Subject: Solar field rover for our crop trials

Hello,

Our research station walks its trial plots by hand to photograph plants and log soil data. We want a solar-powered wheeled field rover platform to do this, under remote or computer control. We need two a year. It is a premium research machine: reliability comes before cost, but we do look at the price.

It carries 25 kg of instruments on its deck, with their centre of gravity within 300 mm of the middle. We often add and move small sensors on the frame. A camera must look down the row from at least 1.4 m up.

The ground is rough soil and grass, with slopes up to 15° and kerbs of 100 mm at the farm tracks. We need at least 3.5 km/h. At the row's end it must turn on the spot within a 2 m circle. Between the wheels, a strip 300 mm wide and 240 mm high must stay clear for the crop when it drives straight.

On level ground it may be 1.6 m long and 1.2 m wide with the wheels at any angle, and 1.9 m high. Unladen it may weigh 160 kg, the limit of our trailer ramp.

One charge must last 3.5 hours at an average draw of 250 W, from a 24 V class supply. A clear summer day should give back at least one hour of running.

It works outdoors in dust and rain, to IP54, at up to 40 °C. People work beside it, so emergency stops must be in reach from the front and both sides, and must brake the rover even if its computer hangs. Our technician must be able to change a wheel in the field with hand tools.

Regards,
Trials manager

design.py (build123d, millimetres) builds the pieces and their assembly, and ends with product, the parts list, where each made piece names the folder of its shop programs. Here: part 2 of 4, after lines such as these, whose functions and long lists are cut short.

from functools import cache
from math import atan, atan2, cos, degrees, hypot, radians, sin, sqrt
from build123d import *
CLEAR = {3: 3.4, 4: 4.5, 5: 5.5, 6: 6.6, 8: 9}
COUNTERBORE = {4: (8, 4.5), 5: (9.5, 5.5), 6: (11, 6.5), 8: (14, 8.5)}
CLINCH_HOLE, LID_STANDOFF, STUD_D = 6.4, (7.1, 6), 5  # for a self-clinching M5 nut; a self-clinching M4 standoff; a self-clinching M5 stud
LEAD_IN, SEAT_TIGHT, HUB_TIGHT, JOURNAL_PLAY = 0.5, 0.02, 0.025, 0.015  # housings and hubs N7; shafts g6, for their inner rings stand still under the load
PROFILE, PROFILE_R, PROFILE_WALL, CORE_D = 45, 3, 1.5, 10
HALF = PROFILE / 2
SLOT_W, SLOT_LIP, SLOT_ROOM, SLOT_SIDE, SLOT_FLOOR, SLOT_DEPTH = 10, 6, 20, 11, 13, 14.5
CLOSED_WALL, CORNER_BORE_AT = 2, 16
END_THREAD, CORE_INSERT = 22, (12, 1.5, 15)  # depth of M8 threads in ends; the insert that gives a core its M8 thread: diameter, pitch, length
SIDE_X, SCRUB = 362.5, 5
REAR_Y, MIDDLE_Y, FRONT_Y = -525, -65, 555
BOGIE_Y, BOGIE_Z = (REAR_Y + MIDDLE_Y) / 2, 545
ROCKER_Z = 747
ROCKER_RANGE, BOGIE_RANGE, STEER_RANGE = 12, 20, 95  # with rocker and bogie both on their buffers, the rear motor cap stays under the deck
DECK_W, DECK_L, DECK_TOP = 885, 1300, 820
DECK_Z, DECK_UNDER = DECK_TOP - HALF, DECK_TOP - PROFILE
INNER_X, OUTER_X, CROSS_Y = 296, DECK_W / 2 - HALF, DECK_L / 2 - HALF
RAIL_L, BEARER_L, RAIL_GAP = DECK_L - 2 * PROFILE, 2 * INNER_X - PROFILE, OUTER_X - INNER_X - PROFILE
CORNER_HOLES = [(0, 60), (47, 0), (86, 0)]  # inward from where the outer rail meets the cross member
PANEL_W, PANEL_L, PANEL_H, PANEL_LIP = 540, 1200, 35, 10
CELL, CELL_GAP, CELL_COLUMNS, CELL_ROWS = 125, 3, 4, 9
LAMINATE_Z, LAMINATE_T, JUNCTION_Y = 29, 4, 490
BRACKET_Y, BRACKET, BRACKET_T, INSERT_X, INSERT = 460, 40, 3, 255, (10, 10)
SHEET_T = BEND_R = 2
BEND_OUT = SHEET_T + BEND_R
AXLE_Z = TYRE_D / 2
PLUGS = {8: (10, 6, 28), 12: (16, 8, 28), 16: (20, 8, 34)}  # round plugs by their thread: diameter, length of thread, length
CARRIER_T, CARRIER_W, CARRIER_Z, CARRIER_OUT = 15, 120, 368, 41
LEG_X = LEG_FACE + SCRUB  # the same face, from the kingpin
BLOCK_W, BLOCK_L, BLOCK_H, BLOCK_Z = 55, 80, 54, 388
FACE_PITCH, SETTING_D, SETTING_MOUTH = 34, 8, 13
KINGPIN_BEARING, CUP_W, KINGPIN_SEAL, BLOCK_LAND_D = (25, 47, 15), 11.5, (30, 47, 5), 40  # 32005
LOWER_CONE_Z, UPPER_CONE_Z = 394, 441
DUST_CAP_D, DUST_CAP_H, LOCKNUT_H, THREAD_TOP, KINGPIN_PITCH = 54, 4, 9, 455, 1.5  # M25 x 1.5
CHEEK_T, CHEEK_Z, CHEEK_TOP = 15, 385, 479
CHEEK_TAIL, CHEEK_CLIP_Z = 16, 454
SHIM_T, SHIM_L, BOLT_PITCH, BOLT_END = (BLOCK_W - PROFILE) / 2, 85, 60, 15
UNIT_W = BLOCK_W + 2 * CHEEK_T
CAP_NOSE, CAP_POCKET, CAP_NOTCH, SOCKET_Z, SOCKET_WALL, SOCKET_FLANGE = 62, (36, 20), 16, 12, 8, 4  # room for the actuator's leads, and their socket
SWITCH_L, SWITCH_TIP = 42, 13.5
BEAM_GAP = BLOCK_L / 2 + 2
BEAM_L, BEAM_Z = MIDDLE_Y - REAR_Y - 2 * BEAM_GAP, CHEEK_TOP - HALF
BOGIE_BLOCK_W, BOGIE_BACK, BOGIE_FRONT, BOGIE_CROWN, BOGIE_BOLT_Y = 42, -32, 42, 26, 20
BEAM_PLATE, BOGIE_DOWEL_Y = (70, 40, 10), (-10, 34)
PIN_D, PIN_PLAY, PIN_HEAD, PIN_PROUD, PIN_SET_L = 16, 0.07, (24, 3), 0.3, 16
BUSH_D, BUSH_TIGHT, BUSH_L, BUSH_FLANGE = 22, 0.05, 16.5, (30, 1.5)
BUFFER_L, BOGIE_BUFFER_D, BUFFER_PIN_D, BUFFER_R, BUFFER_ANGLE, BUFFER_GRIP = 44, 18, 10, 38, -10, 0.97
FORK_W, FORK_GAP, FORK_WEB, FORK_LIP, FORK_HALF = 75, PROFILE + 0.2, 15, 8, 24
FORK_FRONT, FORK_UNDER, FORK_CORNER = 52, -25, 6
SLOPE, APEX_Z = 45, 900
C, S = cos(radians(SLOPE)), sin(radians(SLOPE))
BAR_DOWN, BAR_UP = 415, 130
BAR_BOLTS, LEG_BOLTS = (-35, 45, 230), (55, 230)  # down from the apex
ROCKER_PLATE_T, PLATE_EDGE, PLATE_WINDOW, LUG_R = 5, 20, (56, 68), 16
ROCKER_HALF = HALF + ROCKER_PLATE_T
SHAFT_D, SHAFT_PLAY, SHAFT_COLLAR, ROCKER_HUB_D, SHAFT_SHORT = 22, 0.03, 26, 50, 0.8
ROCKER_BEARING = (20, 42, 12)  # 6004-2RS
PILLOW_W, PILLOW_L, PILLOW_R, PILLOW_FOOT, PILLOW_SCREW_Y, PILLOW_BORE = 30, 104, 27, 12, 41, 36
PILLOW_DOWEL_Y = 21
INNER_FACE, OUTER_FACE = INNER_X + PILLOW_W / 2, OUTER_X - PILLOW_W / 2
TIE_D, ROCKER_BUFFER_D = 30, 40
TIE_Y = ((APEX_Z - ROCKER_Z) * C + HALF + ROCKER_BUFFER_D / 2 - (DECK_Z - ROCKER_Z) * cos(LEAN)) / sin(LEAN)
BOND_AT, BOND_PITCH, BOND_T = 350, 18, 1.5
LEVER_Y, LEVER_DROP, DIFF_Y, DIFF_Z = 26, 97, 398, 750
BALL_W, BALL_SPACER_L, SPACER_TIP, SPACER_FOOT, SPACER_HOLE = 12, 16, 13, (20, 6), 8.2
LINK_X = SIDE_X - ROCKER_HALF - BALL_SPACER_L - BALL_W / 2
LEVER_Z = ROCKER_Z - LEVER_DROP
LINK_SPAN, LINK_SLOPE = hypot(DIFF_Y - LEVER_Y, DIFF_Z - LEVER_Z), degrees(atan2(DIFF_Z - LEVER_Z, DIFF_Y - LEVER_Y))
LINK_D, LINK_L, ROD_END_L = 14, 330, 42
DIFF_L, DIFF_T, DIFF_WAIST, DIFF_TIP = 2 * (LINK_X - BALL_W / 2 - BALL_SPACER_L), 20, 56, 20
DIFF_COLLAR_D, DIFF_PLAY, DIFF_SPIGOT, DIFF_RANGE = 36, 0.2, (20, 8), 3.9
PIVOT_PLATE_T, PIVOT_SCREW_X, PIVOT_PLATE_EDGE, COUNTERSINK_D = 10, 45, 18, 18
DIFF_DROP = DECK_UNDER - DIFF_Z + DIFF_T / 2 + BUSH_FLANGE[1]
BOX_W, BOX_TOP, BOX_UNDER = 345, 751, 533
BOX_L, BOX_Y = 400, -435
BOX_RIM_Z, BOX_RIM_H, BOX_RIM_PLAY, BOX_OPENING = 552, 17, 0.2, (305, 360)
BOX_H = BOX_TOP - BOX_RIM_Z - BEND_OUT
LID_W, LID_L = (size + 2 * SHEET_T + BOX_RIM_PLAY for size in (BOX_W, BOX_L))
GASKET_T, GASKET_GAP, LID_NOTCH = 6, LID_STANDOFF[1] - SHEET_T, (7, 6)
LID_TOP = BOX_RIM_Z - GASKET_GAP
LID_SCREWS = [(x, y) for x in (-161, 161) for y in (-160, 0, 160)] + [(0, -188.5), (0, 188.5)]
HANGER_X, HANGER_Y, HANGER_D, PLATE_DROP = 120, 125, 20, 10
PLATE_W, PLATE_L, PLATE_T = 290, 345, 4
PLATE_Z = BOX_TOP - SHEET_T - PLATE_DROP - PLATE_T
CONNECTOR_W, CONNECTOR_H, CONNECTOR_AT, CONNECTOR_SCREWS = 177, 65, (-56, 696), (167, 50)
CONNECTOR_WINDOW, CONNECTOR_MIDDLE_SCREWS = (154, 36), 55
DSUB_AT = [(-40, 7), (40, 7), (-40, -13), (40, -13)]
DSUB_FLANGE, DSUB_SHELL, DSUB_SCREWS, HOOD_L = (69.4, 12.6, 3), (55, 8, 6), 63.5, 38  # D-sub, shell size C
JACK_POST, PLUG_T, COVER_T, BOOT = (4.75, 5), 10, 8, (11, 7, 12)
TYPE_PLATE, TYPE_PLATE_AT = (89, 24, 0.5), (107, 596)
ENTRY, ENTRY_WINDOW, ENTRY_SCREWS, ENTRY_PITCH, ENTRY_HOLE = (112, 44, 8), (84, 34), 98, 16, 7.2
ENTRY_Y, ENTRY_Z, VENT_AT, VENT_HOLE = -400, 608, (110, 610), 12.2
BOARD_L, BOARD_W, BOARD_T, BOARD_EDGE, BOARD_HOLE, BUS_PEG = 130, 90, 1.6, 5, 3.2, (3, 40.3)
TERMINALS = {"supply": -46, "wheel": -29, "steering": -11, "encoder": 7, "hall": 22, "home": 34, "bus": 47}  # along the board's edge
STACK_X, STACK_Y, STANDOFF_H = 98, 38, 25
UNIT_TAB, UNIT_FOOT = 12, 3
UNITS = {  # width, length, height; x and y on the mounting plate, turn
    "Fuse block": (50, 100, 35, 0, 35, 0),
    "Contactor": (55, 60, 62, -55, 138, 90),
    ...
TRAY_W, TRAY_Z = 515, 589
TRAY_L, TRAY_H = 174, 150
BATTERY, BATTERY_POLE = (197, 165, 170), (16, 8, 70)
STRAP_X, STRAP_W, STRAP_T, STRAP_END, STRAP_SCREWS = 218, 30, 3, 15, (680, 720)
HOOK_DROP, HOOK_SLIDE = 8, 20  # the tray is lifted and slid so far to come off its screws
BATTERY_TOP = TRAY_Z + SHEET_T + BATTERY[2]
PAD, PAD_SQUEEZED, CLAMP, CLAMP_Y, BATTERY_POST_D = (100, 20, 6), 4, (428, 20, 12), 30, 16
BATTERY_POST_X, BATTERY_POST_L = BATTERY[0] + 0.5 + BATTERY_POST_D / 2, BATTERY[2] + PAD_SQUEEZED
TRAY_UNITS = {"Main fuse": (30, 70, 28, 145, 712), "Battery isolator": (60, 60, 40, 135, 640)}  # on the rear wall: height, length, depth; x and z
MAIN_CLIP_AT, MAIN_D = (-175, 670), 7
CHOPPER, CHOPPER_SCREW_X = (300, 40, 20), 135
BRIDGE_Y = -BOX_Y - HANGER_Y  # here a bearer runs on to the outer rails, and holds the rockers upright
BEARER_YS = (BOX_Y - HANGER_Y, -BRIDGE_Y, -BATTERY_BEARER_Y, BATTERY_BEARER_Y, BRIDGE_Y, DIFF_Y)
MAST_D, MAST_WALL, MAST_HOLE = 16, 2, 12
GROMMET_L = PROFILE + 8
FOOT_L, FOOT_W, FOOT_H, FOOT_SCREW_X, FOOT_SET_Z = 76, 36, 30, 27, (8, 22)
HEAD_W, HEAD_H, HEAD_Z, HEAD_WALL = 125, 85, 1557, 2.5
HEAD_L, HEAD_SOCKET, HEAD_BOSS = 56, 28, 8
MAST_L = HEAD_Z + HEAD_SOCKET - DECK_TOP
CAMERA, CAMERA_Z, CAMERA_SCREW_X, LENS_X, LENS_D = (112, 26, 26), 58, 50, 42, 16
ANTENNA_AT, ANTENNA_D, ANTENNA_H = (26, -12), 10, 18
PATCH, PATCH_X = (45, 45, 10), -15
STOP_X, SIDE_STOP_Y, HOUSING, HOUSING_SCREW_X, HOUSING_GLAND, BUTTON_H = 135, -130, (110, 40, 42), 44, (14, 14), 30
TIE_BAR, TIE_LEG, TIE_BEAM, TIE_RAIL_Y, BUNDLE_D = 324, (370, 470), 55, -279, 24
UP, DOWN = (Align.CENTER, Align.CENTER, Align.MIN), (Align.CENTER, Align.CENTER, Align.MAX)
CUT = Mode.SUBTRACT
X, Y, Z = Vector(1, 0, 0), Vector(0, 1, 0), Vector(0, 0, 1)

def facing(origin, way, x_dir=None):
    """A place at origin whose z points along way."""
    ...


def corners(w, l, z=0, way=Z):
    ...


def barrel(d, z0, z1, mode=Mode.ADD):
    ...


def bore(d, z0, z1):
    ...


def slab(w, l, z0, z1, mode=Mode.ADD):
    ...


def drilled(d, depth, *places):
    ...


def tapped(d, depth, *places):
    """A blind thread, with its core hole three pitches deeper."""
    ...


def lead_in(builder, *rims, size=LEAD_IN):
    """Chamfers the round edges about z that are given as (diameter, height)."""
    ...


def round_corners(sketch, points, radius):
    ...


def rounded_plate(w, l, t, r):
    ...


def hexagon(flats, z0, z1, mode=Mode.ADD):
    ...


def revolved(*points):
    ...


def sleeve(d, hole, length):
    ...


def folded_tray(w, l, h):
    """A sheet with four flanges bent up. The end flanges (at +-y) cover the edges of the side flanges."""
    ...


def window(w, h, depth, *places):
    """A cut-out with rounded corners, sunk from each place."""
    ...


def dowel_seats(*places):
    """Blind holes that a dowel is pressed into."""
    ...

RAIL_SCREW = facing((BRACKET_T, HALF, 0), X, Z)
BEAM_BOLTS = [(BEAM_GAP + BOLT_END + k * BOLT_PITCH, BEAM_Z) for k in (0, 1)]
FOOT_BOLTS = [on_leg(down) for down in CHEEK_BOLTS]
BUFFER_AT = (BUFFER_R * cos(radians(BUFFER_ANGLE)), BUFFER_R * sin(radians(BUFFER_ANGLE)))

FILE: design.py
def make_bogie_block():
    """The pivot passes through the origin; x is forward and y up. The notch takes the buffer."""
    base, width = CHEEK_TOP - BOGIE_Z, BOGIE_BLOCK_W
    sweep_ends = dict(start_angle=BUFFER_ANGLE - BOGIE_RANGE, end_angle=BUFFER_ANGLE + BOGIE_RANGE)
    with BuildPart() as piece:
        with BuildSketch() as side:
            Polygon((BOGIE_BACK, base), (BOGIE_FRONT, base), (BOGIE_FRONT, BOGIE_CROWN), (BOGIE_BACK, BOGIE_CROWN), align=None)
            fillet(side.vertices().group_by(Axis.Y)[-1], 4)
            SlotArc(Edge.make_circle(BUFFER_R, **sweep_ends), BOGIE_BUFFER_D, mode=CUT)
            with Locations((BUFFER_R, BUFFER_AT[1])):
                Rectangle(BOGIE_BUFFER_D, 2 * BUFFER_R * sin(radians(BOGIE_RANGE)) + 11, align=(Align.MIN, Align.CENTER), mode=CUT)
        extrude(amount=width)
        bore(BUSH_D, 0, width)
        lead_in(piece, (BUSH_D, 0), (BUSH_D, width))
        tapped(8, 17, *[facing((x, base, width / 2), -Y) for x in (-BOGIE_BOLT_Y, BOGIE_BOLT_Y)])
        dowel_seats(*[facing((x, base, width / 2), -Y) for x in BOGIE_DOWEL_Y])
    return piece.part


def make_beam_plate():
    """Spreads the load of the bogie block's screws across the beam's slot."""
    with BuildPart() as piece:
        rounded_plate(*BEAM_PLATE, 5)
        drilled(CLEAR[8], BEAM_PLATE[2], *[(x, 0, BEAM_PLATE[2]) for x in (-BOGIE_BOLT_Y, BOGIE_BOLT_Y)])
    return piece.part


def in_fork(forward, up):
    """A point given from the bogie pivot, in the fork's y and z."""
    y, z = BOGIE_Y + BAR_DOWN * C + forward, BOGIE_Z - APEX_Z + BAR_DOWN * S + up
    return y * S - z * C, y * C + z * S


PIN_SET = facing(((FORK_W + FORK_GAP) / 4, *in_fork(0, FORK_UNDER)), (0, C, -S))  # the set screw that keeps the pin from turning


def make_fork():
    """z = 0 is the end of the rocker bar, which lies along +z between the two lips."""
    heel = (-FORK_HALF, -FORK_WEB)
    back = (heel[0] - in_fork(0, 0)[0]) * S + (heel[1] - in_fork(0, 0)[1]) * C
    ears = [in_fork(back, FORK_UNDER), in_fork(FORK_FRONT, FORK_UNDER), in_fork(FORK_FRONT, 10)]
    with BuildPart() as piece:
        with BuildSketch(Plane.YZ) as side:
            Polygon((-FORK_HALF, FORK_LIP), heel, *ears, (FORK_HALF, FORK_LIP), align=None)
            round_corners(side, ears, 10)
        extrude(amount=FORK_W / 2, both=True)
        slab(FORK_GAP, 4 * FORK_W, 0, FORK_LIP, CUT)
        slab(FORK_GAP, 4 * FORK_W, -2 * FORK_W, -FORK_WEB, CUT)
        with BuildSketch():
            with Locations((0, FORK_HALF + FORK_W)):
                RectangleRounded(FORK_GAP, 2 * FORK_W, FORK_CORNER)
        extrude(amount=-FORK_WEB, mode=CUT)
        drilled(CLEAR[8], FORK_WEB, *corners(2 * CORNER_BORE_AT, 2 * CORNER_BORE_AT))
        drilled(PIN_D, FORK_W, facing((FORK_W / 2, *in_fork(0, 0)), X))
        drilled(6, -FORK_UNDER, PIN_SET)
        drilled(BUFFER_PIN_D - SEAT_TIGHT, FORK_W, facing((FORK_W / 2, *in_fork(*BUFFER_AT)), X))
    return piece.part


def make_bogie_pin():
    """A little longer than the fork is wide, so that its screw cannot pinch the bogie."""
    d, end = PIN_D - PIN_PLAY, FORK_W + PIN_PROUD
    with BuildPart() as piece:
        barrel(PIN_HEAD[0], -PIN_HEAD[1], 0)
        barrel(d, 0, end)
        lead_in(piece, (PIN_HEAD[0], -PIN_HEAD[1]), (d, end))
        tapped(8, 16, (0, 0, end))
    return piece.part


def make_bush():
    """z = 0 is the face of the flange that seats."""
    with BuildPart() as piece:
        barrel(BUSH_FLANGE[0], -BUSH_FLANGE[1], 0)
        barrel(BUSH_D + BUSH_TIGHT, 0, BUSH_L)
        bore(PIN_D, -BUSH_FLANGE[1], BUSH_L)
        lead_in(piece, (BUSH_D + BUSH_TIGHT, BUSH_L), (PIN_D, BUSH_L), (PIN_D, -BUSH_FLANGE[1]))
    return piece.part


def make_bogie_buffer():
    return sleeve(BOGIE_BUFFER_D, round(BUFFER_PIN_D * BUFFER_GRIP, 1), BUFFER_L)


# ---------------------------------------------------------------- rocker pivot and differential


def on_rocker(way, down, aside=0):
    """A point on the bar (way -1) or leg (way 1), so far down from the apex and aside of its middle, from the pivot."""
    return way * (down * C + aside * S), APEX_Z - ROCKER_Z - down * S + aside * C


ROCKER_BOLTS = [on_rocker(-1, down) for down in BAR_BOLTS] + [on_rocker(1, down) for down in LEG_BOLTS]


def make_rocker_plate():
    """The pivot passes through the origin; x is forward and y up. The lug below is the differential's lever."""
    top, foot, edge = BAR_BOLTS[0] - PLATE_EDGE, BAR_BOLTS[-1] + PLATE_EDGE, PLATE_EDGE
    sole, lug = on_rocker(1, foot, -edge)[1], -LEVER_DROP - LUG_R
    outline = [on_rocker(-1, top, edge), on_rocker(-1, foot, edge), on_rocker(-1, foot, -edge), (-LEVER_Y - LUG_R, sole), (LEVER_Y - LUG_R, lug),
               (LEVER_Y + LUG_R, lug), (LEVER_Y + 2 * LUG_R, sole), on_rocker(1, foot, -edge), on_rocker(1, foot, edge), on_rocker(1, edge, edge), on_rocker(-1, top, -edge)]
    with BuildPart() as piece:
        with BuildSketch() as side:
            Polygon(*outline, align=None)
            fillet(side.vertices(), 8)
            with Locations((0, PLATE_WINDOW[1])):
                Circle(PLATE_WINDOW[0] / 2, mode=CUT)
        extrude(amount=ROCKER_PLATE_T)
        bore(SHAFT_D, 0, ROCKER_PLATE_T)
        drilled(CLEAR[8], ROCKER_PLATE_T, *[(x, y, ROCKER_PLATE_T) for x, y in ROCKER_BOLTS + [(LEVER_Y, -LEVER_DROP)]])
    return piece.part


def make_rocker_shaft():
    """z = 0 is the shoulder for the inner bearing."""
    journal, reach = ROCKER_BEARING[0] - JOURNAL_PLAY, ROCKER_BEARING[2] - SHAFT_SHORT
    collar, span = SIDE_X - ROCKER_HALF - INNER_FACE, OUTER_FACE - INNER_FACE
    with BuildPart() as piece:
        barrel(journal, -reach, span + reach)
        barrel(SHAFT_COLLAR, 0, collar)
        barrel(SHAFT_D - SHAFT_PLAY, collar, span - 1)
        lead_in(piece, (journal, -reach), (journal, span + reach), (SHAFT_D - SHAFT_PLAY, span - 1))
        tapped(8, 16, facing((0, 0, -reach), -Z), (0, 0, span + reach))
    return piece.part


def make_rocker_hub():
    return sleeve(ROCKER_HUB_D, SHAFT_D + 0.2, PROFILE)


def make_shaft_spacer():
    return sleeve(SHAFT_COLLAR + 1, SHAFT_D + 0.2, OUTER_FACE - SIDE_X - ROCKER_HALF)


def make_pillow_block():
    """The axis passes through the origin, y is up, and the bearing goes in from +z."""
    top, seat, width = DECK_UNDER - ROCKER_Z, ROCKER_BEARING[1] - SEAT_TIGHT, ROCKER_BEARING[2]
    with BuildPart() as piece:
        with BuildSketch() as side:
            Circle(PILLOW_R)
            Rectangle(2 * PILLOW_R, top, align=(Align.CENTER, Align.MIN))
            with Locations((0, top)):
                Rectangle(PILLOW_L, PILLOW_FOOT, align=(Align.CENTER, Align.MAX))
            round_corners(side, [(x, top - PILLOW_FOOT) for x in (-PILLOW_R, PILLOW_R)], 5.5)
        extrude(amount=PILLOW_W)
        bore(PILLOW_BORE, 0, PILLOW_W)
        bore(seat, PILLOW_W - width, PILLOW_W)
        lead_in(piece, (seat, PILLOW_W))
        drilled(CLEAR[8], PILLOW_FOOT, *[facing((x, top, PILLOW_W / 2), Y) for x in (-PILLOW_SCREW_Y, PILLOW_SCREW_Y)])
        dowel_seats(*[facing((x, top, PILLOW_W / 2), Y) for x in (-PILLOW_DOWEL_Y, PILLOW_DOWEL_Y)])
    return piece.part


def make_stop_tie():
    with BuildPart() as piece:
        barrel(TIE_D, 0, RAIL_GAP)
        lead_in(piece, (TIE_D, 0), (TIE_D, RAIL_GAP))
        tapped(8, END_THREAD, facing((0, 0, 0), -Z), (0, 0, RAIL_GAP))
    return piece.part


def make_rocker_buffer():
    return sleeve(ROCKER_BUFFER_D, round(TIE_D * BUFFER_GRIP, 1), RAIL_GAP - 1)


def make_lever_spacer():
    return sleeve(HANGER_D, CLEAR[8], PROFILE)


def make_ball_spacer():
    """z = 0 is its broad foot; the tip bears on a rod end's ball."""
    (foot, land), hole = SPACER_FOOT, SPACER_HOLE
    with BuildPart() as piece:
        revolved((hole / 2, 0), (foot / 2, 0), (foot / 2, land), (SPACER_TIP / 2, BALL_SPACER_L), (hole / 2, BALL_SPACER_L))
    return piece.part


def make_differential_link():
    with BuildPart() as piece:
        barrel(LINK_D, 0, LINK_L)
        tapped(8, END_THREAD, facing((0, 0, 0), -Z), (0, 0, LINK_L))
    return piece.part


def make_differential_bar():
    half = [(DIFF_L / 2, DIFF_TIP / 2), (DIFF_L / 2 - 30, DIFF_TIP / 2), (DIFF_WAIST / 2, DIFF_WAIST / 2)]
    upper = half + [(-x, y) for x, y in half[::-1]]
    with BuildPart() as piece:
        with BuildSketch():
            Polygon(*upper, *[(-x, -y) for x, y in upper], align=None)
        extrude(amount=DIFF_T)
        bore(BUSH_D, 0, DIFF_T)
        tapped(8, 20, *[facing((side * DIFF_L / 2, 0, DIFF_T / 2), X * side) for side in (-1, 1)])
    return piece.part


def make_differential_pivot():
    """z = 0 is its lower end; the collar seats under the pivot plate, and the spigot takes the pull of the links."""
    collar, seat, spigot = BUSH_FLANGE[1] + DIFF_T + DIFF_PLAY, DIFF_DROP - PIVOT_PLATE_T, DIFF_SPIGOT[0] - 0.04
    top = seat + DIFF_SPIGOT[1]
    with BuildPart() as piece:
        barrel(PIN_D - PIN_PLAY, 0, collar)
        barrel(DIFF_COLLAR_D, collar, seat)
        barrel(spigot, seat, top)
        bore(CLEAR[8], 0, top)
        lead_in(piece, (PIN_D - PIN_PLAY, 0), (DIFF_COLLAR_D, collar), (DIFF_COLLAR_D, seat), (spigot, top))
    return piece.part


PIVOT_PLATE_HOLES = [facing((x, y - DIFF_Y, 0), -Z, X) for x in (-PIVOT_SCREW_X, PIVOT_SCREW_X) for y in (BRIDGE_Y, DIFF_Y)]


def make_pivot_plate():
    """Lies under two bearers, so that the differential cannot twist one. The pivot passes through the origin."""
    with BuildPart() as piece:
        with BuildSketch():
            with Locations((0, (BRIDGE_Y - DIFF_Y) / 2)):
                RectangleRounded(2 * (PIVOT_SCREW_X + PIVOT_PLATE_EDGE), DIFF_Y - BRIDGE_Y + 2 * PIVOT_PLATE_EDGE, 8)
        extrude(amount=PIVOT_PLATE_T)
        bore(DIFF_SPIGOT[0], 0, PIVOT_PLATE_T)
        with Locations(*PIVOT_PLATE_HOLES):
            CounterSinkHole(CLEAR[8] / 2, COUNTERSINK_D / 2, PIVOT_PLATE_T, 90)
    return piece.part


# ---------------------------------------------------------------- electronics box

BOX = Pos(0, BOX_Y, 0)
SHELL = BOX * Pos(0, 0, BOX_TOP) * Rot(0, 180, 0)
REAR_WALL = facing((0, BOX_Y - BOX_L / 2, 0), -Y, X)
CONNECTORS = REAR_WALL * Pos(*CONNECTOR_AT)
ENTRIES = {0: facing((BOX_W / 2, ENTRY_Y, ENTRY_Z), X, Y), 1: facing((-BOX_W / 2, ENTRY_Y, ENTRY_Z), -X, -Y), 2: facing((0, BOX_Y + BOX_L / 2, ENTRY_Z + 50), Y, -X)}
VENT = facing((VENT_AT[0], BOX_Y + BOX_L / 2, VENT_AT[1]), Y, X)
CONNECTOR_BOLTS = corners(*CONNECTOR_SCREWS) + [Pos(0, side * CONNECTOR_MIDDLE_SCREWS / 2) for side in (-1, 1)]
ENTRY_BOLTS = [Pos(side * ENTRY_SCREWS / 2, 0) for side in (-1, 1)]
ENTRY_HOLES = [(x * ENTRY_PITCH, y * ENTRY_PITCH / 2) for y in (1, -1) for x in range(-2, 3)]
STACKS = {k: Pos(side * STACK_X, STACK_Y) * Rot(0, 180, -90 * side) for k, side in enumerate((1, -1))}
BOARD_HOLES = corners(BOARD_L - 2 * BOARD_EDGE, BOARD_W - 2 * BOARD_EDGE)


def unit_place(name):
    x, y, turn = UNITS[name][3:]
    return Pos(x, y) * Rot(0, 180, turn)


def unit_holes(name):
    return [Pos(0, side * ((UNITS | TRAY_UNITS)[name][1] + UNIT_TAB) / 2) for side in (-1, 1)]


def make_box_shell():
    """Folded with its walls along +z; it hangs upside down."""
    # The corner seams and reliefs of shell and rim are welded shut and dressed; they are drawn open, as folded
    own = SHELL.inverse()
    with BuildPart() as piece:
        folded_tray(BOX_W, BOX_L, BOX_H)
        drilled(CLEAR[8], SHEET_T, *corners(2 * HANGER_X, 2 * HANGER_Y, SHEET_T))
        window(*CONNECTOR_WINDOW, SHEET_T, own * CONNECTORS * Pos(0, -3))
        drilled(CLEAR[4], SHEET_T, *[own * CONNECTORS * spot for spot in CONNECTOR_BOLTS])
        window(*ENTRY_WINDOW, SHEET_T, *[own * entry for entry in ENTRIES.values()])
        drilled(CLEAR[4], SHEET_T, *[own * entry * bolt for entry in ENTRIES.values() for bolt in ENTRY_BOLTS])
        drilled(VENT_HOLE, SHEET_T, own * VENT)
    return piece.part


def make_box_rim():
    with BuildPart() as piece:
        folded_tray(LID_W, LID_L, BOX_RIM_H)
        window(*BOX_OPENING, SHEET_T, Pos(0, 0, SHEET_T))
        drilled(LID_STANDOFF[0], SHEET_T, *[(x, y, SHEET_T) for x, y in LID_SCREWS])
    return piece.part


def make_box_lid():
    """Its flanges point down, away from the gasket, and are notched in the middle of each end."""
    height = LID_TOP - BOX_UNDER
    with BuildPart() as piece:
        folded_tray(LID_W, LID_L, height)
        drilled(CLEAR[4], SHEET_T, *[(x, y, SHEET_T) for x, y in LID_SCREWS])
        slab(LID_NOTCH[0], LID_L, height - LID_NOTCH[1], height, CUT)
    return piece.part


def make_lid_gasket():
    """Drawn at its free thickness. The lid seats on the rim's standoffs, and squeezes it by a third."""
    with BuildPart() as piece:
        rounded_plate(LID_W - 2 * BEND_OUT, LID_L - 2 * BEND_OUT, GASKET_T, 2)
        window(*BOX_OPENING, GASKET_T, Pos(0, 0, GASKET_T))
        drilled(LID_STANDOFF[0] + 0.1, GASKET_T, *[(x, y, GASKET_T) for x, y in LID_SCREWS])
    return piece.part


def make_mounting_plate():
    with BuildPart() as piece:
        rounded_plate(PLATE_W, PLATE_L, PLATE_T, 8)
        drilled(CLEAR[8], PLATE_T, *corners(2 * HANGER_X, 2 * HANGER_Y, PLATE_T))
        drilled(4, PLATE_T, *[unit_place(name) * hole for name in UNITS for hole in unit_holes(name)])
        drilled(3, PLATE_T, *[stack * hole for stack in STACKS.values() for hole in BOARD_HOLES])
    return piece.part


def make_box_spacer():
    return sleeve(HANGER_D, CLEAR[8], DECK_UNDER - BOX_TOP)


def make_plate_spacer():
    return sleeve(HANGER_D, CLEAR[8], PLATE_DROP)


DSUB_BOLTS = [Pos(side * DSUB_SCREWS / 2, 0) for side in (-1, 1)]


def make_connector_panel():
    with BuildPart() as piece:
        rounded_plate(CONNECTOR_W, CONNECTOR_H, SHEET_T, 2)
        drilled(CLEAR[4], SHEET_T, *[Pos(0, 0, SHEET_T) * bolt for bolt in CONNECTOR_BOLTS])
        window(DSUB_SHELL[0] + 1, DSUB_SHELL[1] + 1, SHEET_T, *[Pos(x, y, SHEET_T) for x, y in DSUB_AT])
        drilled(CLEAR[3], SHEET_T, *[Pos(x, y, SHEET_T) * bolt for x, y in DSUB_AT for bolt in DSUB_BOLTS])
    return piece.part


def make_type_plate():
    with BuildPart() as piece:
        rounded_plate(*TYPE_PLATE, 1.5)
    return piece.part


def make_controller_board():
    with BuildPart() as piece:
        rounded_plate(BOARD_L, BOARD_W, BOARD_T, 3)
        drilled(BOARD_HOLE, BOARD_T, *[Pos(0, 0, BOARD_T) * hole for hole in BOARD_HOLES])
        drilled(BUS_PEG[0], BOARD_T, (TERMINALS["bus"], BUS_PEG[1], BOARD_T))  # for the peg of the bus socket
    return piece.part


def make_unit(name, screw=4):
    """A cased electrical unit on a foot with two screw holes."""
    w, l, h = (UNITS | TRAY_UNITS)[name][:3]
    with BuildPart() as piece:
        rounded_plate(w, l + 2 * UNIT_TAB, UNIT_FOOT, 3)
        rounded_plate(w, l, h, 3)
        drilled(CLEAR[screw], UNIT_FOOT, *[Pos(0, 0, UNIT_FOOT) * hole for hole in unit_holes(name)])
    return piece.part


def make_dsub_socket():
    """Mounted from behind: z = 0 is the back of the panel."""
    # The seal in its flange, which lies on the panel round the cut-out and the screws, is not drawn
    with BuildPart() as piece:
        rounded_plate(*DSUB_SHELL, 2)
        slab(*DSUB_FLANGE[:2], -DSUB_FLANGE[2], 0)
        slab(*DSUB_SHELL[:2], -10, 0)
        window(DSUB_SHELL[0] - 2, DSUB_SHELL[1] - 2, 2, Pos(0, 0, DSUB_SHELL[2]))
        drilled(3, DSUB_FLANGE[2], *DSUB_BOLTS)
    return piece.part


def make_jack_post():
    """Holds a socket to the panel, and takes the screw of a plug or cover. z = 0 is the face of the panel."""
    flats, height = JACK_POST
    with BuildPart() as piece:
        hexagon(flats, 0, height)
        barrel(3, -SHEET_T - DSUB_FLANGE[2], 0)
        drilled(3, height - 1, (0, 0, height))
    return piece.part


def dsub_cap(thickness):
    """Fits over a socket's shell and its jack posts; z = 0 is the face of the panel."""
    rounded_plate(DSUB_FLANGE[0] + 2, 15, thickness, 2)
    window(DSUB_SHELL[0] + 0.2, DSUB_SHELL[1] + 0.2, JACK_POST[1], Pos(0, 0, JACK_POST[1]))
    drilled(6, JACK_POST[1], *[Pos(0, 0, JACK_POST[1]) * bolt for bolt in DSUB_BOLTS])
    drilled(CLEAR[3], thickness, *[Pos(0, 0, thickness) * bolt for bolt in DSUB_BOLTS])


def make_dsub_plug():
    with BuildPart() as piece:
        dsub_cap(PLUG_T)
        with BuildSketch(Plane.XZ):
            Polygon((-DSUB_SHELL[0] / 2, PLUG_T), (DSUB_SHELL[0] / 2, PLUG_T), (9, HOOD_L), (-9, HOOD_L), align=None)
        extrude(amount=7.5, both=True)
    return piece.part


def make_plug_boot():
    """Ribbed bend relief on a plug's hood."""
    root, tip, length = BOOT
    with BuildPart() as piece:
        Cone(root / 2, tip / 2, length, align=UP)
        for z in (length / 3, 2 * length / 3):
            bore(root, z - 0.5, z + 0.5)
            barrel(tip, z - 0.5, z + 0.5)
    return piece.part


def make_dsub_cover():
    with BuildPart() as piece:
        dsub_cap(COVER_T)
    return piece.part


def make_vent():
    with BuildPart() as piece:
        barrel(12, -10, 0)
        hexagon(17, 0, 4)
        barrel(16, 4, 8)
    return piece.part


def make_cable_entry():
    """The frame's window passes a lead with its plug on."""
    # Its gasket is not drawn
    with BuildPart() as piece:
        rounded_plate(*ENTRY, 5)
        window(*ENTRY_WINDOW, ENTRY[2], Pos(0, 0, ENTRY[2]))
        drilled(CLEAR[4], ENTRY[2], *[Pos(0, 0, ENTRY[2]) * bolt for bolt in ENTRY_BOLTS])
    return piece.part


def make_entry_insert():
    """The leads are laid in through its slits; pushed into the frame, it grips them."""
    # Each hole has the size of its lead, or is blind; all are drawn alike
    with BuildPart() as piece:
        rounded_plate(*ENTRY_WINDOW, ENTRY[2], 2)
        drilled(ENTRY_HOLE, ENTRY[2], *[(x, y, ENTRY[2]) for x, y in ENTRY_HOLES])
        with Locations(*[(x, 2 * y) for x, y in ENTRY_HOLES]):
            slab(0.2, ENTRY_PITCH, 0, ENTRY[2], CUT)
    return piece.part


# ---------------------------------------------------------------- battery

STRAP_FACES = [facing((x, side * TRAY_L / 2, 0), Y * side, X * -side) for side in (-1, 1) for x in (-STRAP_X, STRAP_X)]
TRAY_WALL = facing((0, -TRAY_L / 2, 0), -Y, X)
ON_TRAY = {name: TRAY_WALL * Pos(x, z) * Rot(0, 0, 90) for name, (*_, x, z) in TRAY_UNITS.items()}
MAIN_CLIP = TRAY_WALL * Pos(*MAIN_CLIP_AT) * Rot(0, 0, 180)
UNIT_STUDS = [place * hole for name, place in ON_TRAY.items() for hole in unit_holes(name)]
BATTERY_POSTS = corners(2 * BATTERY_POST_X, 2 * CLAMP_Y)


def make_battery_tray():
    with BuildPart() as piece:
        folded_tray(TRAY_W, TRAY_L, TRAY_H)
        drilled(CLINCH_HOLE, SHEET_T, *[face * Pos(0, z - TRAY_Z) for face in STRAP_FACES for z in STRAP_SCREWS])
        drilled(STUD_D, SHEET_T, *[Pos(0, 0, -TRAY_Z) * place for place in (*UNIT_STUDS, MAIN_CLIP)])
        drilled(CLEAR[5], SHEET_T, *[Pos(0, 0, SHEET_T) * post for post in BATTERY_POSTS])
    return piece.part


def make_battery_post():
    """Chocks the batteries, and sets how far the clamp squeezes its pads."""
    with BuildPart() as piece:
        barrel(BATTERY_POST_D, 0, BATTERY_POST_L)
        tapped(5, 12, facing((0, 0, 0), -Z), (0, 0, BATTERY_POST_L))
    return piece.part


def make_battery_clamp():
    with BuildPart() as piece:
        slab(*CLAMP[:2], 0, CLAMP[2])
        drilled(CLEAR[5], CLAMP[2], *[(x, 0, CLAMP[2]) for x in (-BATTERY_POST_X, BATTERY_POST_X)])
    return piece.part


def make_battery_strap():
    """The origin is the screw in the bearer; y is up. The hook hangs on that screw before it is tightened."""
    low = TRAY_Z + 1 - DECK_Z
    with BuildPart() as piece:
        with BuildSketch():
            with Locations((0, (low + STRAP_END) / 2)):
                RectangleRounded(STRAP_W, STRAP_END - low, 2)
            for end in ((0, 0), (STRAP_W, -HOOK_DROP)):
                SlotArc(Edge.make_line((0, -HOOK_DROP), end), CLEAR[8], mode=CUT)
        extrude(amount=STRAP_T)
        drilled(CLEAR[5], STRAP_T, *[(0, z - DECK_Z, STRAP_T) for z in STRAP_SCREWS])
    return piece.part


def make_battery_pad():
    """Drawn at its free thickness."""
    with BuildPart() as piece:
        rounded_plate(*PAD, 3)
    return piece.part


def make_battery():
    d, h, at = BATTERY_POLE
    with BuildPart() as piece:
        rounded_plate(*BATTERY, 6)
        with Locations((-at, 0), (at, 0)):
            barrel(d, BATTERY[2], BATTERY[2] + h)
    return piece.part


def make_isolator_key():
    with BuildPart() as piece:
        barrel(24, 0, 8)
        slab(44, 7, 8, 26)
    return piece.part


def make_brake_chopper():
    """In the ribbed aluminium case of its resistor, which sheds its heat into a bearer."""
    length, width, height = CHOPPER
    with BuildPart() as piece:
        rounded_plate(length, width, UNIT_FOOT, 3)
        slab(2 * (CHOPPER_SCREW_X - UNIT_TAB), width, 0, height)
        with GridLocations(0, width / 5, 1, 4):
            slab(length, 3, height - 3, height, CUT)
        drilled(CLEAR[8], UNIT_FOOT, *[(x, 0, UNIT_FOOT) for x in (-CHOPPER_SCREW_X, CHOPPER_SCREW_X)])
    return piece.part


# ---------------------------------------------------------------- mast and solar panel

HEAD_SCREWS = [(x, z) for x in (-(HEAD_W - HEAD_BOSS - HEAD_WALL) / 2, (HEAD_W - HEAD_BOSS - HEAD_WALL) / 2) for z in (HEAD_BOSS / 2 + 1, HEAD_H - HEAD_BOSS / 2 - 1)]


def make_mast():
    return sleeve(MAST_D, MAST_D - 2 * MAST_WALL, MAST_L)


def make_mast_foot():
    with BuildPart() as piece:
        rounded_plate(FOOT_L, FOOT_W, FOOT_H, 6)
        bore(MAST_D + 0.2, 0, FOOT_H)
        lead_in(piece, (MAST_D + 0.2, FOOT_H))
        drilled(CLEAR[8], FOOT_H, *[(x, 0, FOOT_H) for x in (-FOOT_SCREW_X, FOOT_SCREW_X)])
        drilled(COUNTERBORE[8][0], FOOT_H - PILLOW_FOOT, *[(x, 0, FOOT_H) for x in (-FOOT_SCREW_X, FOOT_SCREW_X)])
        drilled(6, FOOT_W / 2, *[facing((0, FOOT_W / 2, z), Y) for z in FOOT_SET_Z])
    return piece.part

def make_head_shell():
    """Open toward +y. The mast enters its socket from below."""
    back, front = -HEAD_L / 2, HEAD_L / 2
    with BuildPart() as piece:
        with BuildSketch(Plane.XZ):
            with Locations((0, HEAD_H / 2)):
                RectangleRounded(HEAD_W, HEAD_H, 3)
        extrude(amount=front, both=True)
        with Locations((0, HEAD_WALL)):
            slab(HEAD_W - 2 * HEAD_WALL, HEAD_L, HEAD_WALL, HEAD_H - HEAD_WALL, CUT)
        barrel(MAST_D + 8, 0, HEAD_SOCKET + HEAD_WALL)
        with Locations(*[facing((x, front, z), Y) for x, z in HEAD_SCREWS]):
            barrel(HEAD_BOSS, HEAD_WALL - HEAD_L, 0)
        with Locations(*[facing((x, back, CAMERA_Z), Y) for x in (-CAMERA_SCREW_X, CAMERA_SCREW_X)]):
            barrel(12, 0, HEAD_L - CAMERA[1] - 2)
        bore(MAST_D + 0.4, 0, HEAD_SOCKET)
        bore(MAST_HOLE, 0, HEAD_SOCKET + HEAD_WALL)
        drilled(2.3, 12, *[facing((x, front, z), Y) for x, z in HEAD_SCREWS])
        drilled(CLEAR[4], HEAD_L, *[facing((x, back, CAMERA_Z), -Y) for x in (-CAMERA_SCREW_X, CAMERA_SCREW_X)])
        drilled(CLEAR[6], HEAD_WALL, (*ANTENNA_AT, HEAD_H))
    return piece.part


def make_head_lid():
    with BuildPart() as piece:
        rounded_plate(HEAD_W, HEAD_H, SHEET_T, 3)
        drilled(CLEAR[3], SHEET_T, *[(x, z - HEAD_H / 2, SHEET_T) for x, z in HEAD_SCREWS])
        drilled(LENS_D + 1, SHEET_T, *[(x, CAMERA_Z - HEAD_H / 2, SHEET_T) for x in (-LENS_X, LENS_X)])
    return piece.part


def make_camera():
    """It looks along z; z = 0 is its back."""
    with BuildPart() as piece:
        rounded_plate(CAMERA[0], CAMERA[2], CAMERA[1], 5)
        with Locations((-LENS_X, 0), (LENS_X, 0)):
            barrel(LENS_D, CAMERA[1], CAMERA[1] + 4)
        drilled(4, 10, *[facing((x, 0, 0), -Z) for x in (-CAMERA_SCREW_X, CAMERA_SCREW_X)])
    return piece.part


def make_antenna():
    with BuildPart() as piece:
        barrel(ANTENNA_D, 0, ANTENNA_H)
        fillet(piece.edges().sort_by(Axis.Z)[-1], 3)
        barrel(6, -9, 0)
    return piece.part


def make_patch_antenna():
    """It looks at the sky through the head's plastic roof."""
    with BuildPart() as piece:
        rounded_plate(*PATCH, 4)
    return piece.part


INSERTS = corners(2 * INSERT_X, 2 * BRACKET_Y, 0, -Z)


def make_panel_frame():
    with BuildPart() as piece:
        slab(PANEL_W, PANEL_L, 0, PANEL_H)
        for z in (PANEL_H / 3, 2 * PANEL_H / 3):
            slab(PANEL_W, PANEL_L, z, z + 1.5, CUT)
            slab(PANEL_W - 1.2, PANEL_L - 1.2, z, z + 1.5)
        slab(PANEL_W - 3.6, PANEL_L - 3.6, 1.5, LAMINATE_Z + LAMINATE_T, CUT)
        slab(PANEL_W - 2 * PANEL_LIP, PANEL_L - 2 * PANEL_LIP, LAMINATE_Z, PANEL_H, CUT)
        slab(PANEL_W - 5 * PANEL_LIP, PANEL_L - 5 * PANEL_LIP, 0, LAMINATE_Z, CUT)
        with Locations(*INSERTS):
            barrel(INSERT[0], -INSERT[1], 0)
        drilled(6, INSERT[1], *INSERTS)
    return piece.part


def make_laminate():
    with BuildPart() as piece:
        slab(PANEL_W - 7, PANEL_L - 7, 0, LAMINATE_T)
    return piece.part


def make_cell_string():
    """Nine cells with clipped corners, in a row."""
    with BuildPart() as piece:
        with BuildSketch() as cells:
            with GridLocations(0, CELL + CELL_GAP, 1, CELL_ROWS):
                Rectangle(CELL, CELL)
            chamfer(cells.vertices(), 8)
            Rectangle(CELL / 2, CELL * CELL_ROWS)
        extrude(amount=0.5)
    return piece.part


def make_junction_box():
    with BuildPart() as piece:
        rounded_plate(110, 80, 20, 6)
    return piece.part


# ---------------------------------------------------------------- standard and catalogue parts

KEY_SIZE = {3: 2.5, 4: 3, 5: 4, 6: 5, 8: 6}
NUT_FLATS = {4: 7, 5: 8, 6: 10, 8: 13, 12: 18}


def sold_as(name, builder):
    part = builder.part
    part.label = name
    return part


@cache
def cap_screw(d, length):
    head = {3: 5.5, 4: 7, 5: 8.5, 6: 10, 8: 13}[d]
    with BuildPart() as piece:
        barrel(d, -length, 0)
        barrel(head, 0, d)
        lead_in(piece, (head, d), size=d / 10)
        hexagon(KEY_SIZE[d], d * 0.45, d, CUT)
    return sold_as(f"ISO4762 M{d}x{length}", piece)


@cache
def button_screw(d, length):
    head, height = {3: 5.7, 4: 7.6, 5: 9.5, 6: 10.5, 8: 14}[d], 0.55 * d
    with BuildPart() as piece:
        revolved((0, -length), (d / 2, -length), (d / 2, 0), (head / 2, 0), (head / 2, 0.15 * height), (0.42 * head, 0.55 * height), (0.24 * head, height), (0, height))
        hexagon(0.62 * d, 0.3 * height, height, CUT)
    return sold_as(f"ISO7380 M{d}x{length}", piece)


def countersunk_screw(d, length):
    with BuildPart() as piece:
        revolved((0, -length), (d / 2, -length), (d / 2, -0.62 * d), (1.12 * d, 0), (0, 0))
        hexagon(0.62 * d, -0.4 * d, 0, CUT)
    return sold_as(f"ISO10642 M{d}x{length}", piece)


def set_screw(d, length):
    with BuildPart() as piece:
        barrel(d, -length, 0)
        hexagon(d / 2, -0.4 * d, 0, CUT)
    return sold_as(f"ISO4026 M{d}x{length}", piece)


def tapping_screw():
    with BuildPart() as piece:
        revolved((0, -9.5), (0.3, -9.5), (1.45, -7.2), (1.45, 0), (2.75, 0), (2.75, 1.4), (1.8, 2.4), (0, 2.4))
    return sold_as("TAPPING 2.9x9.5", piece)


@cache
def nut(standard, d, height, fine=""):
    with BuildPart() as piece:
        hexagon(NUT_FLATS[d], 0, height)
        if standard == "ISO7040":
            barrel(NUT_FLATS[d] - 1, height, height + 0.3 * d)
        bore(d, 0, 2 * height)
    return sold_as(f"{standard} M{d}{fine}", piece)


def washer(name, d, t):
    with BuildPart() as piece:
        barrel(d, 0, t)
        bore(8.4, 0, t)
    return sold_as(name, piece)


def clinch_nut():
    with BuildPart() as piece:
        barrel(CLINCH_HOLE, -0.9, 0)
        barrel(8.7, 0, 2)
        bore(5, -0.9, 2)
    return sold_as("CLINCH M5", piece)


def clinch_standoff():
    d, length = LID_STANDOFF
    with BuildPart() as piece:
        barrel(d, 0, length)
        bore(4, 0, length)
    return sold_as(f"STANDOFF M4x{length}", piece)


def o_ring(d, cord):
    with BuildPart() as piece:
        Torus((d + cord) / 2, cord / 2)
    return sold_as(f"ORING {d}x{cord}", piece)


def dowel(d, length):
    with BuildPart() as piece:
        barrel(d, 0, length)
        lead_in(piece, (d, 0), (d, length), size=0.6)
    return sold_as(f"ISO2338 {d}x{length}", piece)


def clinch_stud(length):
    with BuildPart() as piece:
        barrel(STUD_D, 0, length)
    return sold_as(f"STUD M{STUD_D}x{length}", piece)


def make_core_insert():
    d, _, length = CORE_INSERT
    with BuildPart() as piece:
        barrel(d, -length, 0)
        bore(8, -length, 0)
    return piece.part


def round_plug(size, male=False):
    """A keyed plug with a coupling nut; z = 0 is the face of its socket, and the lead leaves along +z."""
    d, grip, length = PLUGS[size]
    with BuildPart() as piece:
        barrel(d, 0, grip + 4)
        barrel(d - 2, 0, length)
        lead_in(piece, (d - 2, length), size=d / 8)
        if male:
            barrel(size, -grip, 0)
        else:
            bore(size, 0, grip)
    return piece.part


def make_cap_socket():
    """z = 0 is the face of the cap."""
    with BuildPart() as piece:
        barrel(16, -SOCKET_WALL, SOCKET_FLANGE + PLUGS[16][1])
        hexagon(19, 0, SOCKET_FLANGE)
    return piece.part


def bearing_ring(seat, track, width):
    with BuildPart() as piece:
        barrel(max(seat, track), 0, width)
        bore(min(seat, track), 0, width)
        lead_in(piece, (seat, 0), (seat, width))
    return piece.part


def inner_ring(d, outside, width):
    return bearing_ring(d, d + 0.32 * (outside - d), width)


def outer_ring(d, outside, width):
    return bearing_ring(outside, d + 0.32 * (outside - d) + 0.5, width)


def make_bearing_cone():
    """Inner ring and rollers of a 32005; z = 0 is its back."""
    d, _, width = KINGPIN_BEARING
    with BuildPart() as piece:
        revolved((d / 2, LEAD_IN), (d / 2 + LEAD_IN, 0), (17, 0), (17, 1.5), (21.5, width - CUP_W), (18.9, width - 1), (d / 2, width - 1))
    return piece.part


def make_bearing_cup():
    _, outside, width = KINGPIN_BEARING
    with BuildPart() as piece:
        revolved((21.55, width - CUP_W), (outside / 2, width - CUP_W), (outside / 2, width), (18.7, width))
    return piece.part


def lip_seal(d, outside, width):
    with BuildPart() as piece:
        revolved((d / 2, 0), (outside / 2, 0), (outside / 2, width), (outside / 2 - 1.5, width), (outside / 2 - 1.5, 1.5), (d / 2 + 2, 1.5), (d / 2 + 2, width - 1), (d / 2, width - 1))
    return piece.part


def make_locknut():
    with BuildPart() as piece:
        barrel(38, 0, LOCKNUT_H)
        bore(KINGPIN_BEARING[0], 0, LOCKNUT_H)
        with PolarLocations(19, 4):
            slab(4, 5, 0, LOCKNUT_H, CUT)
    return piece.part


def make_setting_plug():
    """A hollow stopper for the setting hole; z = 0 is the block's face."""
    r, mouth = SETTING_D / 2 + 0.15, SETTING_MOUTH / 2
    with BuildPart() as piece:
        revolved((0, -12), (r, -12), (r, r - mouth), (mouth, 0), (r - 1.5, 0), (r - 1.5, -10), (0, -10))
    return piece.part


def make_home_switch():
    with BuildPart() as piece:
        barrel(8, 0, SWITCH_L)
    return piece.part


def slot_nut(d, *holes):
    """z = 0 is the face of the profile; x runs along the slot."""
    length = 20 + holes[-1] - holes[0]
    with BuildPart() as piece:
        slab(length, SLOT_ROOM - 1, 0.5 - SLOT_SIDE, -SLOT_LIP)
        slab(length, SLOT_W - 0.4, -SLOT_LIP, -0.5)
        drilled(d, SLOT_SIDE, *[(x, 0) for x in holes])
    return piece.part


def make_bonding_lug():
    with BuildPart() as piece:
        rounded_plate(BOND_PITCH + 20, SLOT_W + 4, BOND_T, 3)
        drilled(CLEAR[5], BOND_T, (-BOND_PITCH / 2, 0, BOND_T), (BOND_PITCH / 2, 0, BOND_T))
    return piece.part


def make_rod_end():
    """The ball's middle is the origin and its bolt lies along z; the shank points along x."""
    with BuildPart() as piece:
        barrel(24, -4.5, 4.5)
        with Locations(facing((0, 0, 0), X)):
            barrel(8, 0, ROD_END_L)
        Sphere(8, mode=CUT)
    return piece.part


def make_rod_end_ball():
    with BuildPart() as piece:
        Sphere(7.97)
        slab(20, 20, -BALL_W / 2, BALL_W / 2, Mode.INTERSECT)
        bore(8, -BALL_W, BALL_W)
    return piece.part


def make_standoff():
    with BuildPart() as piece:
        hexagon(5.5, 0, STANDOFF_H)
        barrel(3, -6, 0)
        drilled(3, 8, (0, 0, STANDOFF_H))
    return piece.part


def make_housing():
    """The sealed case of a stop button or the key switch, with a gland at each end. It hangs by its +y face; z = 0 is its front."""
    (length, height, depth), (gland, reach) = HOUSING, HOUSING_GLAND
    with BuildPart() as piece:
        with BuildSketch(Plane.XZ):
            with Locations((0, -depth / 2)):
                RectangleRounded(length, depth, 4)
        extrude(amount=height / 2, both=True)
        with Locations(facing((0, 0, -depth / 2), X)):
            barrel(gland, -length / 2 - reach, length / 2 + reach)
        drilled(CLEAR[5], height, *[facing((x, height / 2, -depth / 2), Y) for x in (-HOUSING_SCREW_X, HOUSING_SCREW_X)])
    return piece.part


def make_stop_button():
    with BuildPart() as piece:
        barrel(38, 18, BUTTON_H)
        fillet(piece.edges().sort_by(Axis.Z)[-1], 8)
        barrel(29, 0, 10)
        barrel(22, 0, 18)
    return piece.part


def make_key_switch():
    with BuildPart() as piece:
        barrel(29, 0, 10)
        barrel(22, 0, 14)
        slab(20, 3, 14, BUTTON_H)
    return piece.part


def make_cable_clip(d=15, screw=4):
    """z = 0 lies on what it is screwed to; the cables run along y."""
    with BuildPart() as piece:
        with BuildSketch(Plane.XZ):
            with Locations((-6, 0)):
                Rectangle(22, 1, align=Align.MIN)
            with Locations((16, d / 2 + 1)):
                Circle(d / 2 + 1)
                Circle(d / 2, mode=CUT)
        extrude(amount=6, both=True)
        drilled(CLEAR[screw], 1, (0, 0, 1))
    return piece.part


def make_grommet():
    """z = 0 is the face of its flange. The sleeve lines the cross member and the mouth of the mast."""
    with BuildPart() as piece:
        barrel(MAST_HOLE + 6, -2, 0)
        barrel(MAST_HOLE, 0, GROMMET_L)
        bore(MAST_HOLE - 2, -2, GROMMET_L)
    return piece.part


def make_cable_tie():
    """Round a profile along z and the bundle on its +x side."""
    reach = HALF + BUNDLE_D
    with BuildPart() as piece:
        with BuildSketch() as loop:
            Polygon((-HALF, -HALF), (HALF, -HALF), (reach, -BUNDLE_D / 2), (reach, BUNDLE_D / 2), (HALF, HALF), (-HALF, HALF), align=None)
            fillet(loop.vertices().filter_by(lambda v: v.X > HALF + 1), 8)
            fillet(loop.vertices().filter_by(lambda v: v.X < 0), PROFILE_R)
            inside = loop.sketch
            offset(amount=1.2)
            add(inside, mode=CUT)
        extrude(amount=2.4, both=True)
    return piece.part


# ---------------------------------------------------------------- places

# Wheel stations by number. Even numbers are on the right; 0 and 1 also stand for the two sides.
WHEELS = ["rear right", "rear left", "front right", "front left", "middle right", "middle left"]
SIDES, REAR, FRONT, MIDDLE, CORNERS = ["right", "left"], (0, 1), (2, 3), (4, 5), (0, 1, 2, 3)
SIDE = [1, -1] * 3
WHEEL_Y = [REAR_Y, REAR_Y, FRONT_Y, FRONT_Y, MIDDLE_Y, MIDDLE_Y]
CARRIERS = {k: Pos(SIDE[k] * SIDE_X, y) * Rot(0, 0, 90 - 90 * SIDE[k]) for k, y in enumerate(WHEEL_Y)}  # x outward
STATIONS = {k: Pos(SIDE[k] * SIDE_X, y) * Rot(0, 0, 0 if k in REAR else 180) for k, y in enumerate(WHEEL_Y)}  # y toward the beam or leg
AXLES = {k: carrier * Pos(SCRUB, 0, AXLE_Z) * Rot(0, 90, 0) for k, carrier in CARRIERS.items()}
LEGS = {k: carrier * facing((LEG_X - CARRIER_T, 0, AXLE_Z), X, Y) for k, carrier in CARRIERS.items()}
PINS = {k: CARRIERS[k] for k in CORNERS}
STEERS = {k: STATIONS[k] for k in CORNERS}
BARS = {k: facing((SIDE[k] * SIDE_X, -BAR_DOWN * C, APEX_Z - BAR_DOWN * S), (0, C, S), X) for k in REAR}
ROCKER_LEGS = {k: facing((SIDE[k] * SIDE_X, HALF * C, APEX_Z - HALF * S), (0, C, -S), X) for k in REAR}
BEAMS = {k: facing((SIDE[k] * SIDE_X, REAR_Y + BEAM_GAP, BEAM_Z), Y, X) for k in REAR}
LINKS = {k: Pos(SIDE[k] * LINK_X, LEVER_Y, LEVER_Z) * Rot(LINK_SLOPE - 90, 0, 0) for k in REAR}
BONDS = {k: bar * facing((0, -HALF, BAR_DOWN - BOND_AT), -Y, Z) for k, bar in BARS.items()}
DECK = {0: Location()}
PLATE = {0: BOX * Pos(0, 0, PLATE_Z)}
HEAD = {0: Pos(0, CROSS_Y, HEAD_Z)}
FOOT = {0: Pos(0, CROSS_Y, DECK_TOP)}
BOARD_STACKS = {k: PLATE[0] * STACKS[k % 2] * Pos(0, 0, k // 2 * (STANDOFF_H + BOARD_T)) for k in range(6)}
DSUBS = {k: CONNECTORS * Pos(x, y) for k, (x, y) in enumerate(DSUB_AT)}
HOUSING_Z = DECK_UNDER - HOUSING[1] / 2
HOUSINGS = {  # 0 and 1 are the stops at the sides
    **{k: facing((SIDE[k] * (OUTER_X + HOUSING[2] / 2), SIDE_STOP_Y, HOUSING_Z), X * SIDE[k], Y * SIDE[k]) for k in REAR},
    **{name: facing((side * STOP_X, CROSS_Y + HOUSING[2] / 2, HOUSING_Z), Y, -X) for name, side in (("stop", 1), ("key", -1))},
}
STOPS, KEY_SWITCH = {k: HOUSINGS[k] for k in (*REAR, "stop")}, {"key": HOUSINGS["key"]}
BRAKE_CHOPPER = {0: facing((0, BRIDGE_Y - HALF, DECK_Z), -Y, X)}
CHEEK_CLIPS = {k: facing((SIDE[k] * (SIDE_X - UNIT_W / 2), WHEEL_Y[k], CHEEK_CLIP_Z), X * -SIDE[k], Z) for k in CORNERS}
STRAPS = {k: face * Pos(0, DECK_Z) for k, face in enumerate(STRAP_FACES)}
HOOKS = {k: strap * (Location() if k < 2 else Pos(0, 0, STRAP_T) * Rot(0, 180, 0)) for k, strap in STRAPS.items()}  # all open to the right
CLAMPS = {k: Pos(0, SIDE[k] * CLAMP_Y, BATTERY_TOP + PAD_SQUEEZED) for k in (0, 1)}
BRACKETS = {k: facing((SIDE[k] * (INNER_X - HALF), BRACKET_Y * (-1 if k in REAR else 1), DECK_TOP), Y * -SIDE[k], X * -SIDE[k]) for k in CORNERS}
HANGERS = {k: BOX * spot for k, spot in enumerate(corners(2 * HANGER_X, 2 * HANGER_Y, DECK_UNDER, -Z))}
DECK_CORNERS = [(side, end, up) for side in (1, -1) for end in (-1, 1) for up in (1, -1)]
FLIP = Rot(180, 0, 0)
PLACED, CATALOGUE = {}, {}
# Standard screws and nuts are A2-70 stainless, but for these, which are class 12.9 with zinc flake. Screws in tapped holes and slot nuts go in with medium thread lock.
# M8 screws are drawn to 18 N m; the rail screws, which bear on a thin strip over a slot, to 6 N m; the tie screws, which pull the stop ties against the rails' hollow lips, to 8 N m.
HIGH_TENSILE = ("Gearbox screw", "Coupling screw")


def on(frames, *spots, only=None):
    """Each spot in each frame, with the frame's number."""
    return [(k, frame * spot) for k, frame in frames.items() if only is None or k in only for spot in spots or [Location()]]


def lift(z):
    return Pos(0, 0, z)


def both_sides(x, *points, way=1):
    """Places on the right and the left, x from the middle, at each (y, z); they look outward, or inward with way -1."""
    return [(k, facing((SIDE[k] * x, y, z), X * SIDE[k] * way, Y * SIDE[k] * way)) for k in REAR for y, z in points]


def through_cheeks(way):
    """The outer (1) or inner (-1) ends of the bolts that hold each station to its beam or leg."""
    return [(k, facing((SIDE[k] * (SIDE_X + way * UNIT_W / 2), WHEEL_Y[k] + (y if k in REAR else -y), z), X * SIDE[k] * way))
            for k in range(6) for y, z in (FOOT_BOLTS if k in FRONT else BEAM_BOLTS)]


def shims(bolts):
    (y0, z0), (y1, z1) = bolts
    return [facing((x, (y0 + y1) / 2, (z0 + z1) / 2), X, (0, y1 - y0, z1 - z0)) for x in (HALF, -HALF - SHIM_T)]


def corner_slots(holes):
    """Where the corner plates are screwed to the outer rails (the first hole) and to the cross members."""
    return [(side, end, facing((side * (OUTER_X - x), end * (CROSS_Y - y), DECK_Z + up * HALF), Z * up, Y if y else X)) for side, end, up in DECK_CORNERS for x, y in holes]


def pillow_slots(x):
    return [(k, facing((SIDE[k] * x, y, DECK_UNDER), -Z, Y)) for k in REAR for y in (-PILLOW_SCREW_Y, PILLOW_SCREW_Y)]


def raised(places, z):
    return [(k, place * lift(z)) for k, place in places]


def fit(name, piece, places):
    """The copies of a piece. Each is noted with its frame's number, for the bodies, joins and order of assembly."""
    noted = PLACED.setdefault(name, [])
    for k, place in places:
        noted.append((k, f"{name}-{len(noted) + 1}", place))
    if piece.label:
        fastener = not piece.label.startswith("ORING")
        CATALOGUE[name] = {"bought": piece.label, **({"finish": "zinc steel" if name in HIGH_TENSILE else "stainless steel"} if fastener else {})}
    return [place * piece for _, place in places]


PIVOT, LEVER, BOGIE, DIFF_END = (0, ROCKER_Z), (LEVER_Y, LEVER_Z), (BOGIE_Y, BOGIE_Z), (DIFF_Y, DIFF_Z)
BUFFER = (BOGIE_Y + BUFFER_AT[0], BOGIE_Z + BUFFER_AT[1])
STOP_TIES = [(-TIE_Y, DECK_Z), (TIE_Y, DECK_Z)]
PLATE_BOLTS = [(y, ROCKER_Z + z) for y, z in ROCKER_BOLTS]
CHEEKS = [facing((x, 0, CHEEK_Z), X, Y) for x in (BLOCK_W / 2, -UNIT_W / 2)]
CONES = [lift(LOWER_CONE_Z), lift(UPPER_CONE_Z) * FLIP]
ROD_ENDS = [facing((0, 0, 0), X, Z), facing((0, 0, LINK_SPAN), X, -Z)]
LINK_START = (LINK_SPAN - LINK_L) / 2
PIVOT_BEARINGS = both_sides(INNER_FACE - ROCKER_BEARING[2], PIVOT) + both_sides(OUTER_FACE + ROCKER_BEARING[2], PIVOT, way=-1)
PIVOT_ENDS = both_sides(INNER_FACE - ROCKER_BEARING[2], PIVOT, way=-1) + both_sides(OUTER_FACE + ROCKER_BEARING[2], PIVOT)
BRIDGES, CORE_SEAT = [(-BRIDGE_Y, DECK_Z), (BRIDGE_Y, DECK_Z)], HALF - SLOT_DEPTH
TIE_ENDS = both_sides(INNER_X - CORE_SEAT, *STOP_TIES, way=-1) + both_sides(OUTER_X + CORE_SEAT, *STOP_TIES)
PIVOT_PLATE = {0: Pos(0, DIFF_Y, DECK_UNDER - PIVOT_PLATE_T)}
BEAM_UNDER = facing((0, HALF, BEAM_L / 2), Y, Z)
DIFF_SLOT = facing((0, DIFF_Y, DECK_UNDER), -Z, X)
FOOT_SLOTS = [Pos(x, 0) for x in (-FOOT_SCREW_X, FOOT_SCREW_X)]
HOUSING_SLOTS = [facing((x, HOUSING[1] / 2, -HOUSING[2] / 2), -Y, X) for x in (-HOUSING_SCREW_X, HOUSING_SCREW_X)]
CHOPPER_SLOTS = [Pos(x, 0) for x in (-CHOPPER_SCREW_X, CHOPPER_SCREW_X)]
STRAP_BOLTS = [Pos(0, z - DECK_Z) for z in STRAP_SCREWS]
SLOT_NUTS = [  # each with the profile that it is slid into
    *[("bearers", place) for place in (*[facing(h.position, -Z, X) for h in HANGERS.values()], *STRAPS.values(), DIFF_SLOT)],
    *[("bearers", place * lift(-PIVOT_PLATE_T)) for _, place in on(PIVOT_PLATE, *PIVOT_PLATE_HOLES)],
    *[("inner rails", place) for _, place in pillow_slots(INNER_X) + on(BRACKETS, RAIL_SCREW * lift(-BRACKET_T))],
    *[(f"{SIDES[k]} rail", place) for k, place in pillow_slots(OUTER_X)],
    *[(f"{SIDES[side < 0]} rail", place) for side, _, place in corner_slots(CORNER_HOLES[:1])],
    *[("front member" if end > 0 else "rear member", place) for _, end, place in corner_slots(CORNER_HOLES[1:])],
    *[("front member", place) for _, place in on(FOOT, *FOOT_SLOTS)],
    *[("bearers", place) for _, place in on(BRAKE_CHOPPER, *CHOPPER_SLOTS)],
]
HOUSING_NUTS = [(f"{SIDES[k]} rail" if k in REAR else "front member", place) for k, place in on(HOUSINGS, *HOUSING_SLOTS)]
CORE_INSERTS = [  # each with its profile
    *[("bearers", facing((side * BEARER_L / 2, y, DECK_Z), X * side)) for y in BEARER_YS for side in (1, -1)],
    *[(name, facing((SIDE[k] * x, end * RAIL_L / 2, DECK_Z), Y * end)) for k in REAR for name, x in (("inner rails", INNER_X), (f"{SIDES[k]} rail", OUTER_X)) for end in (1, -1)],
]
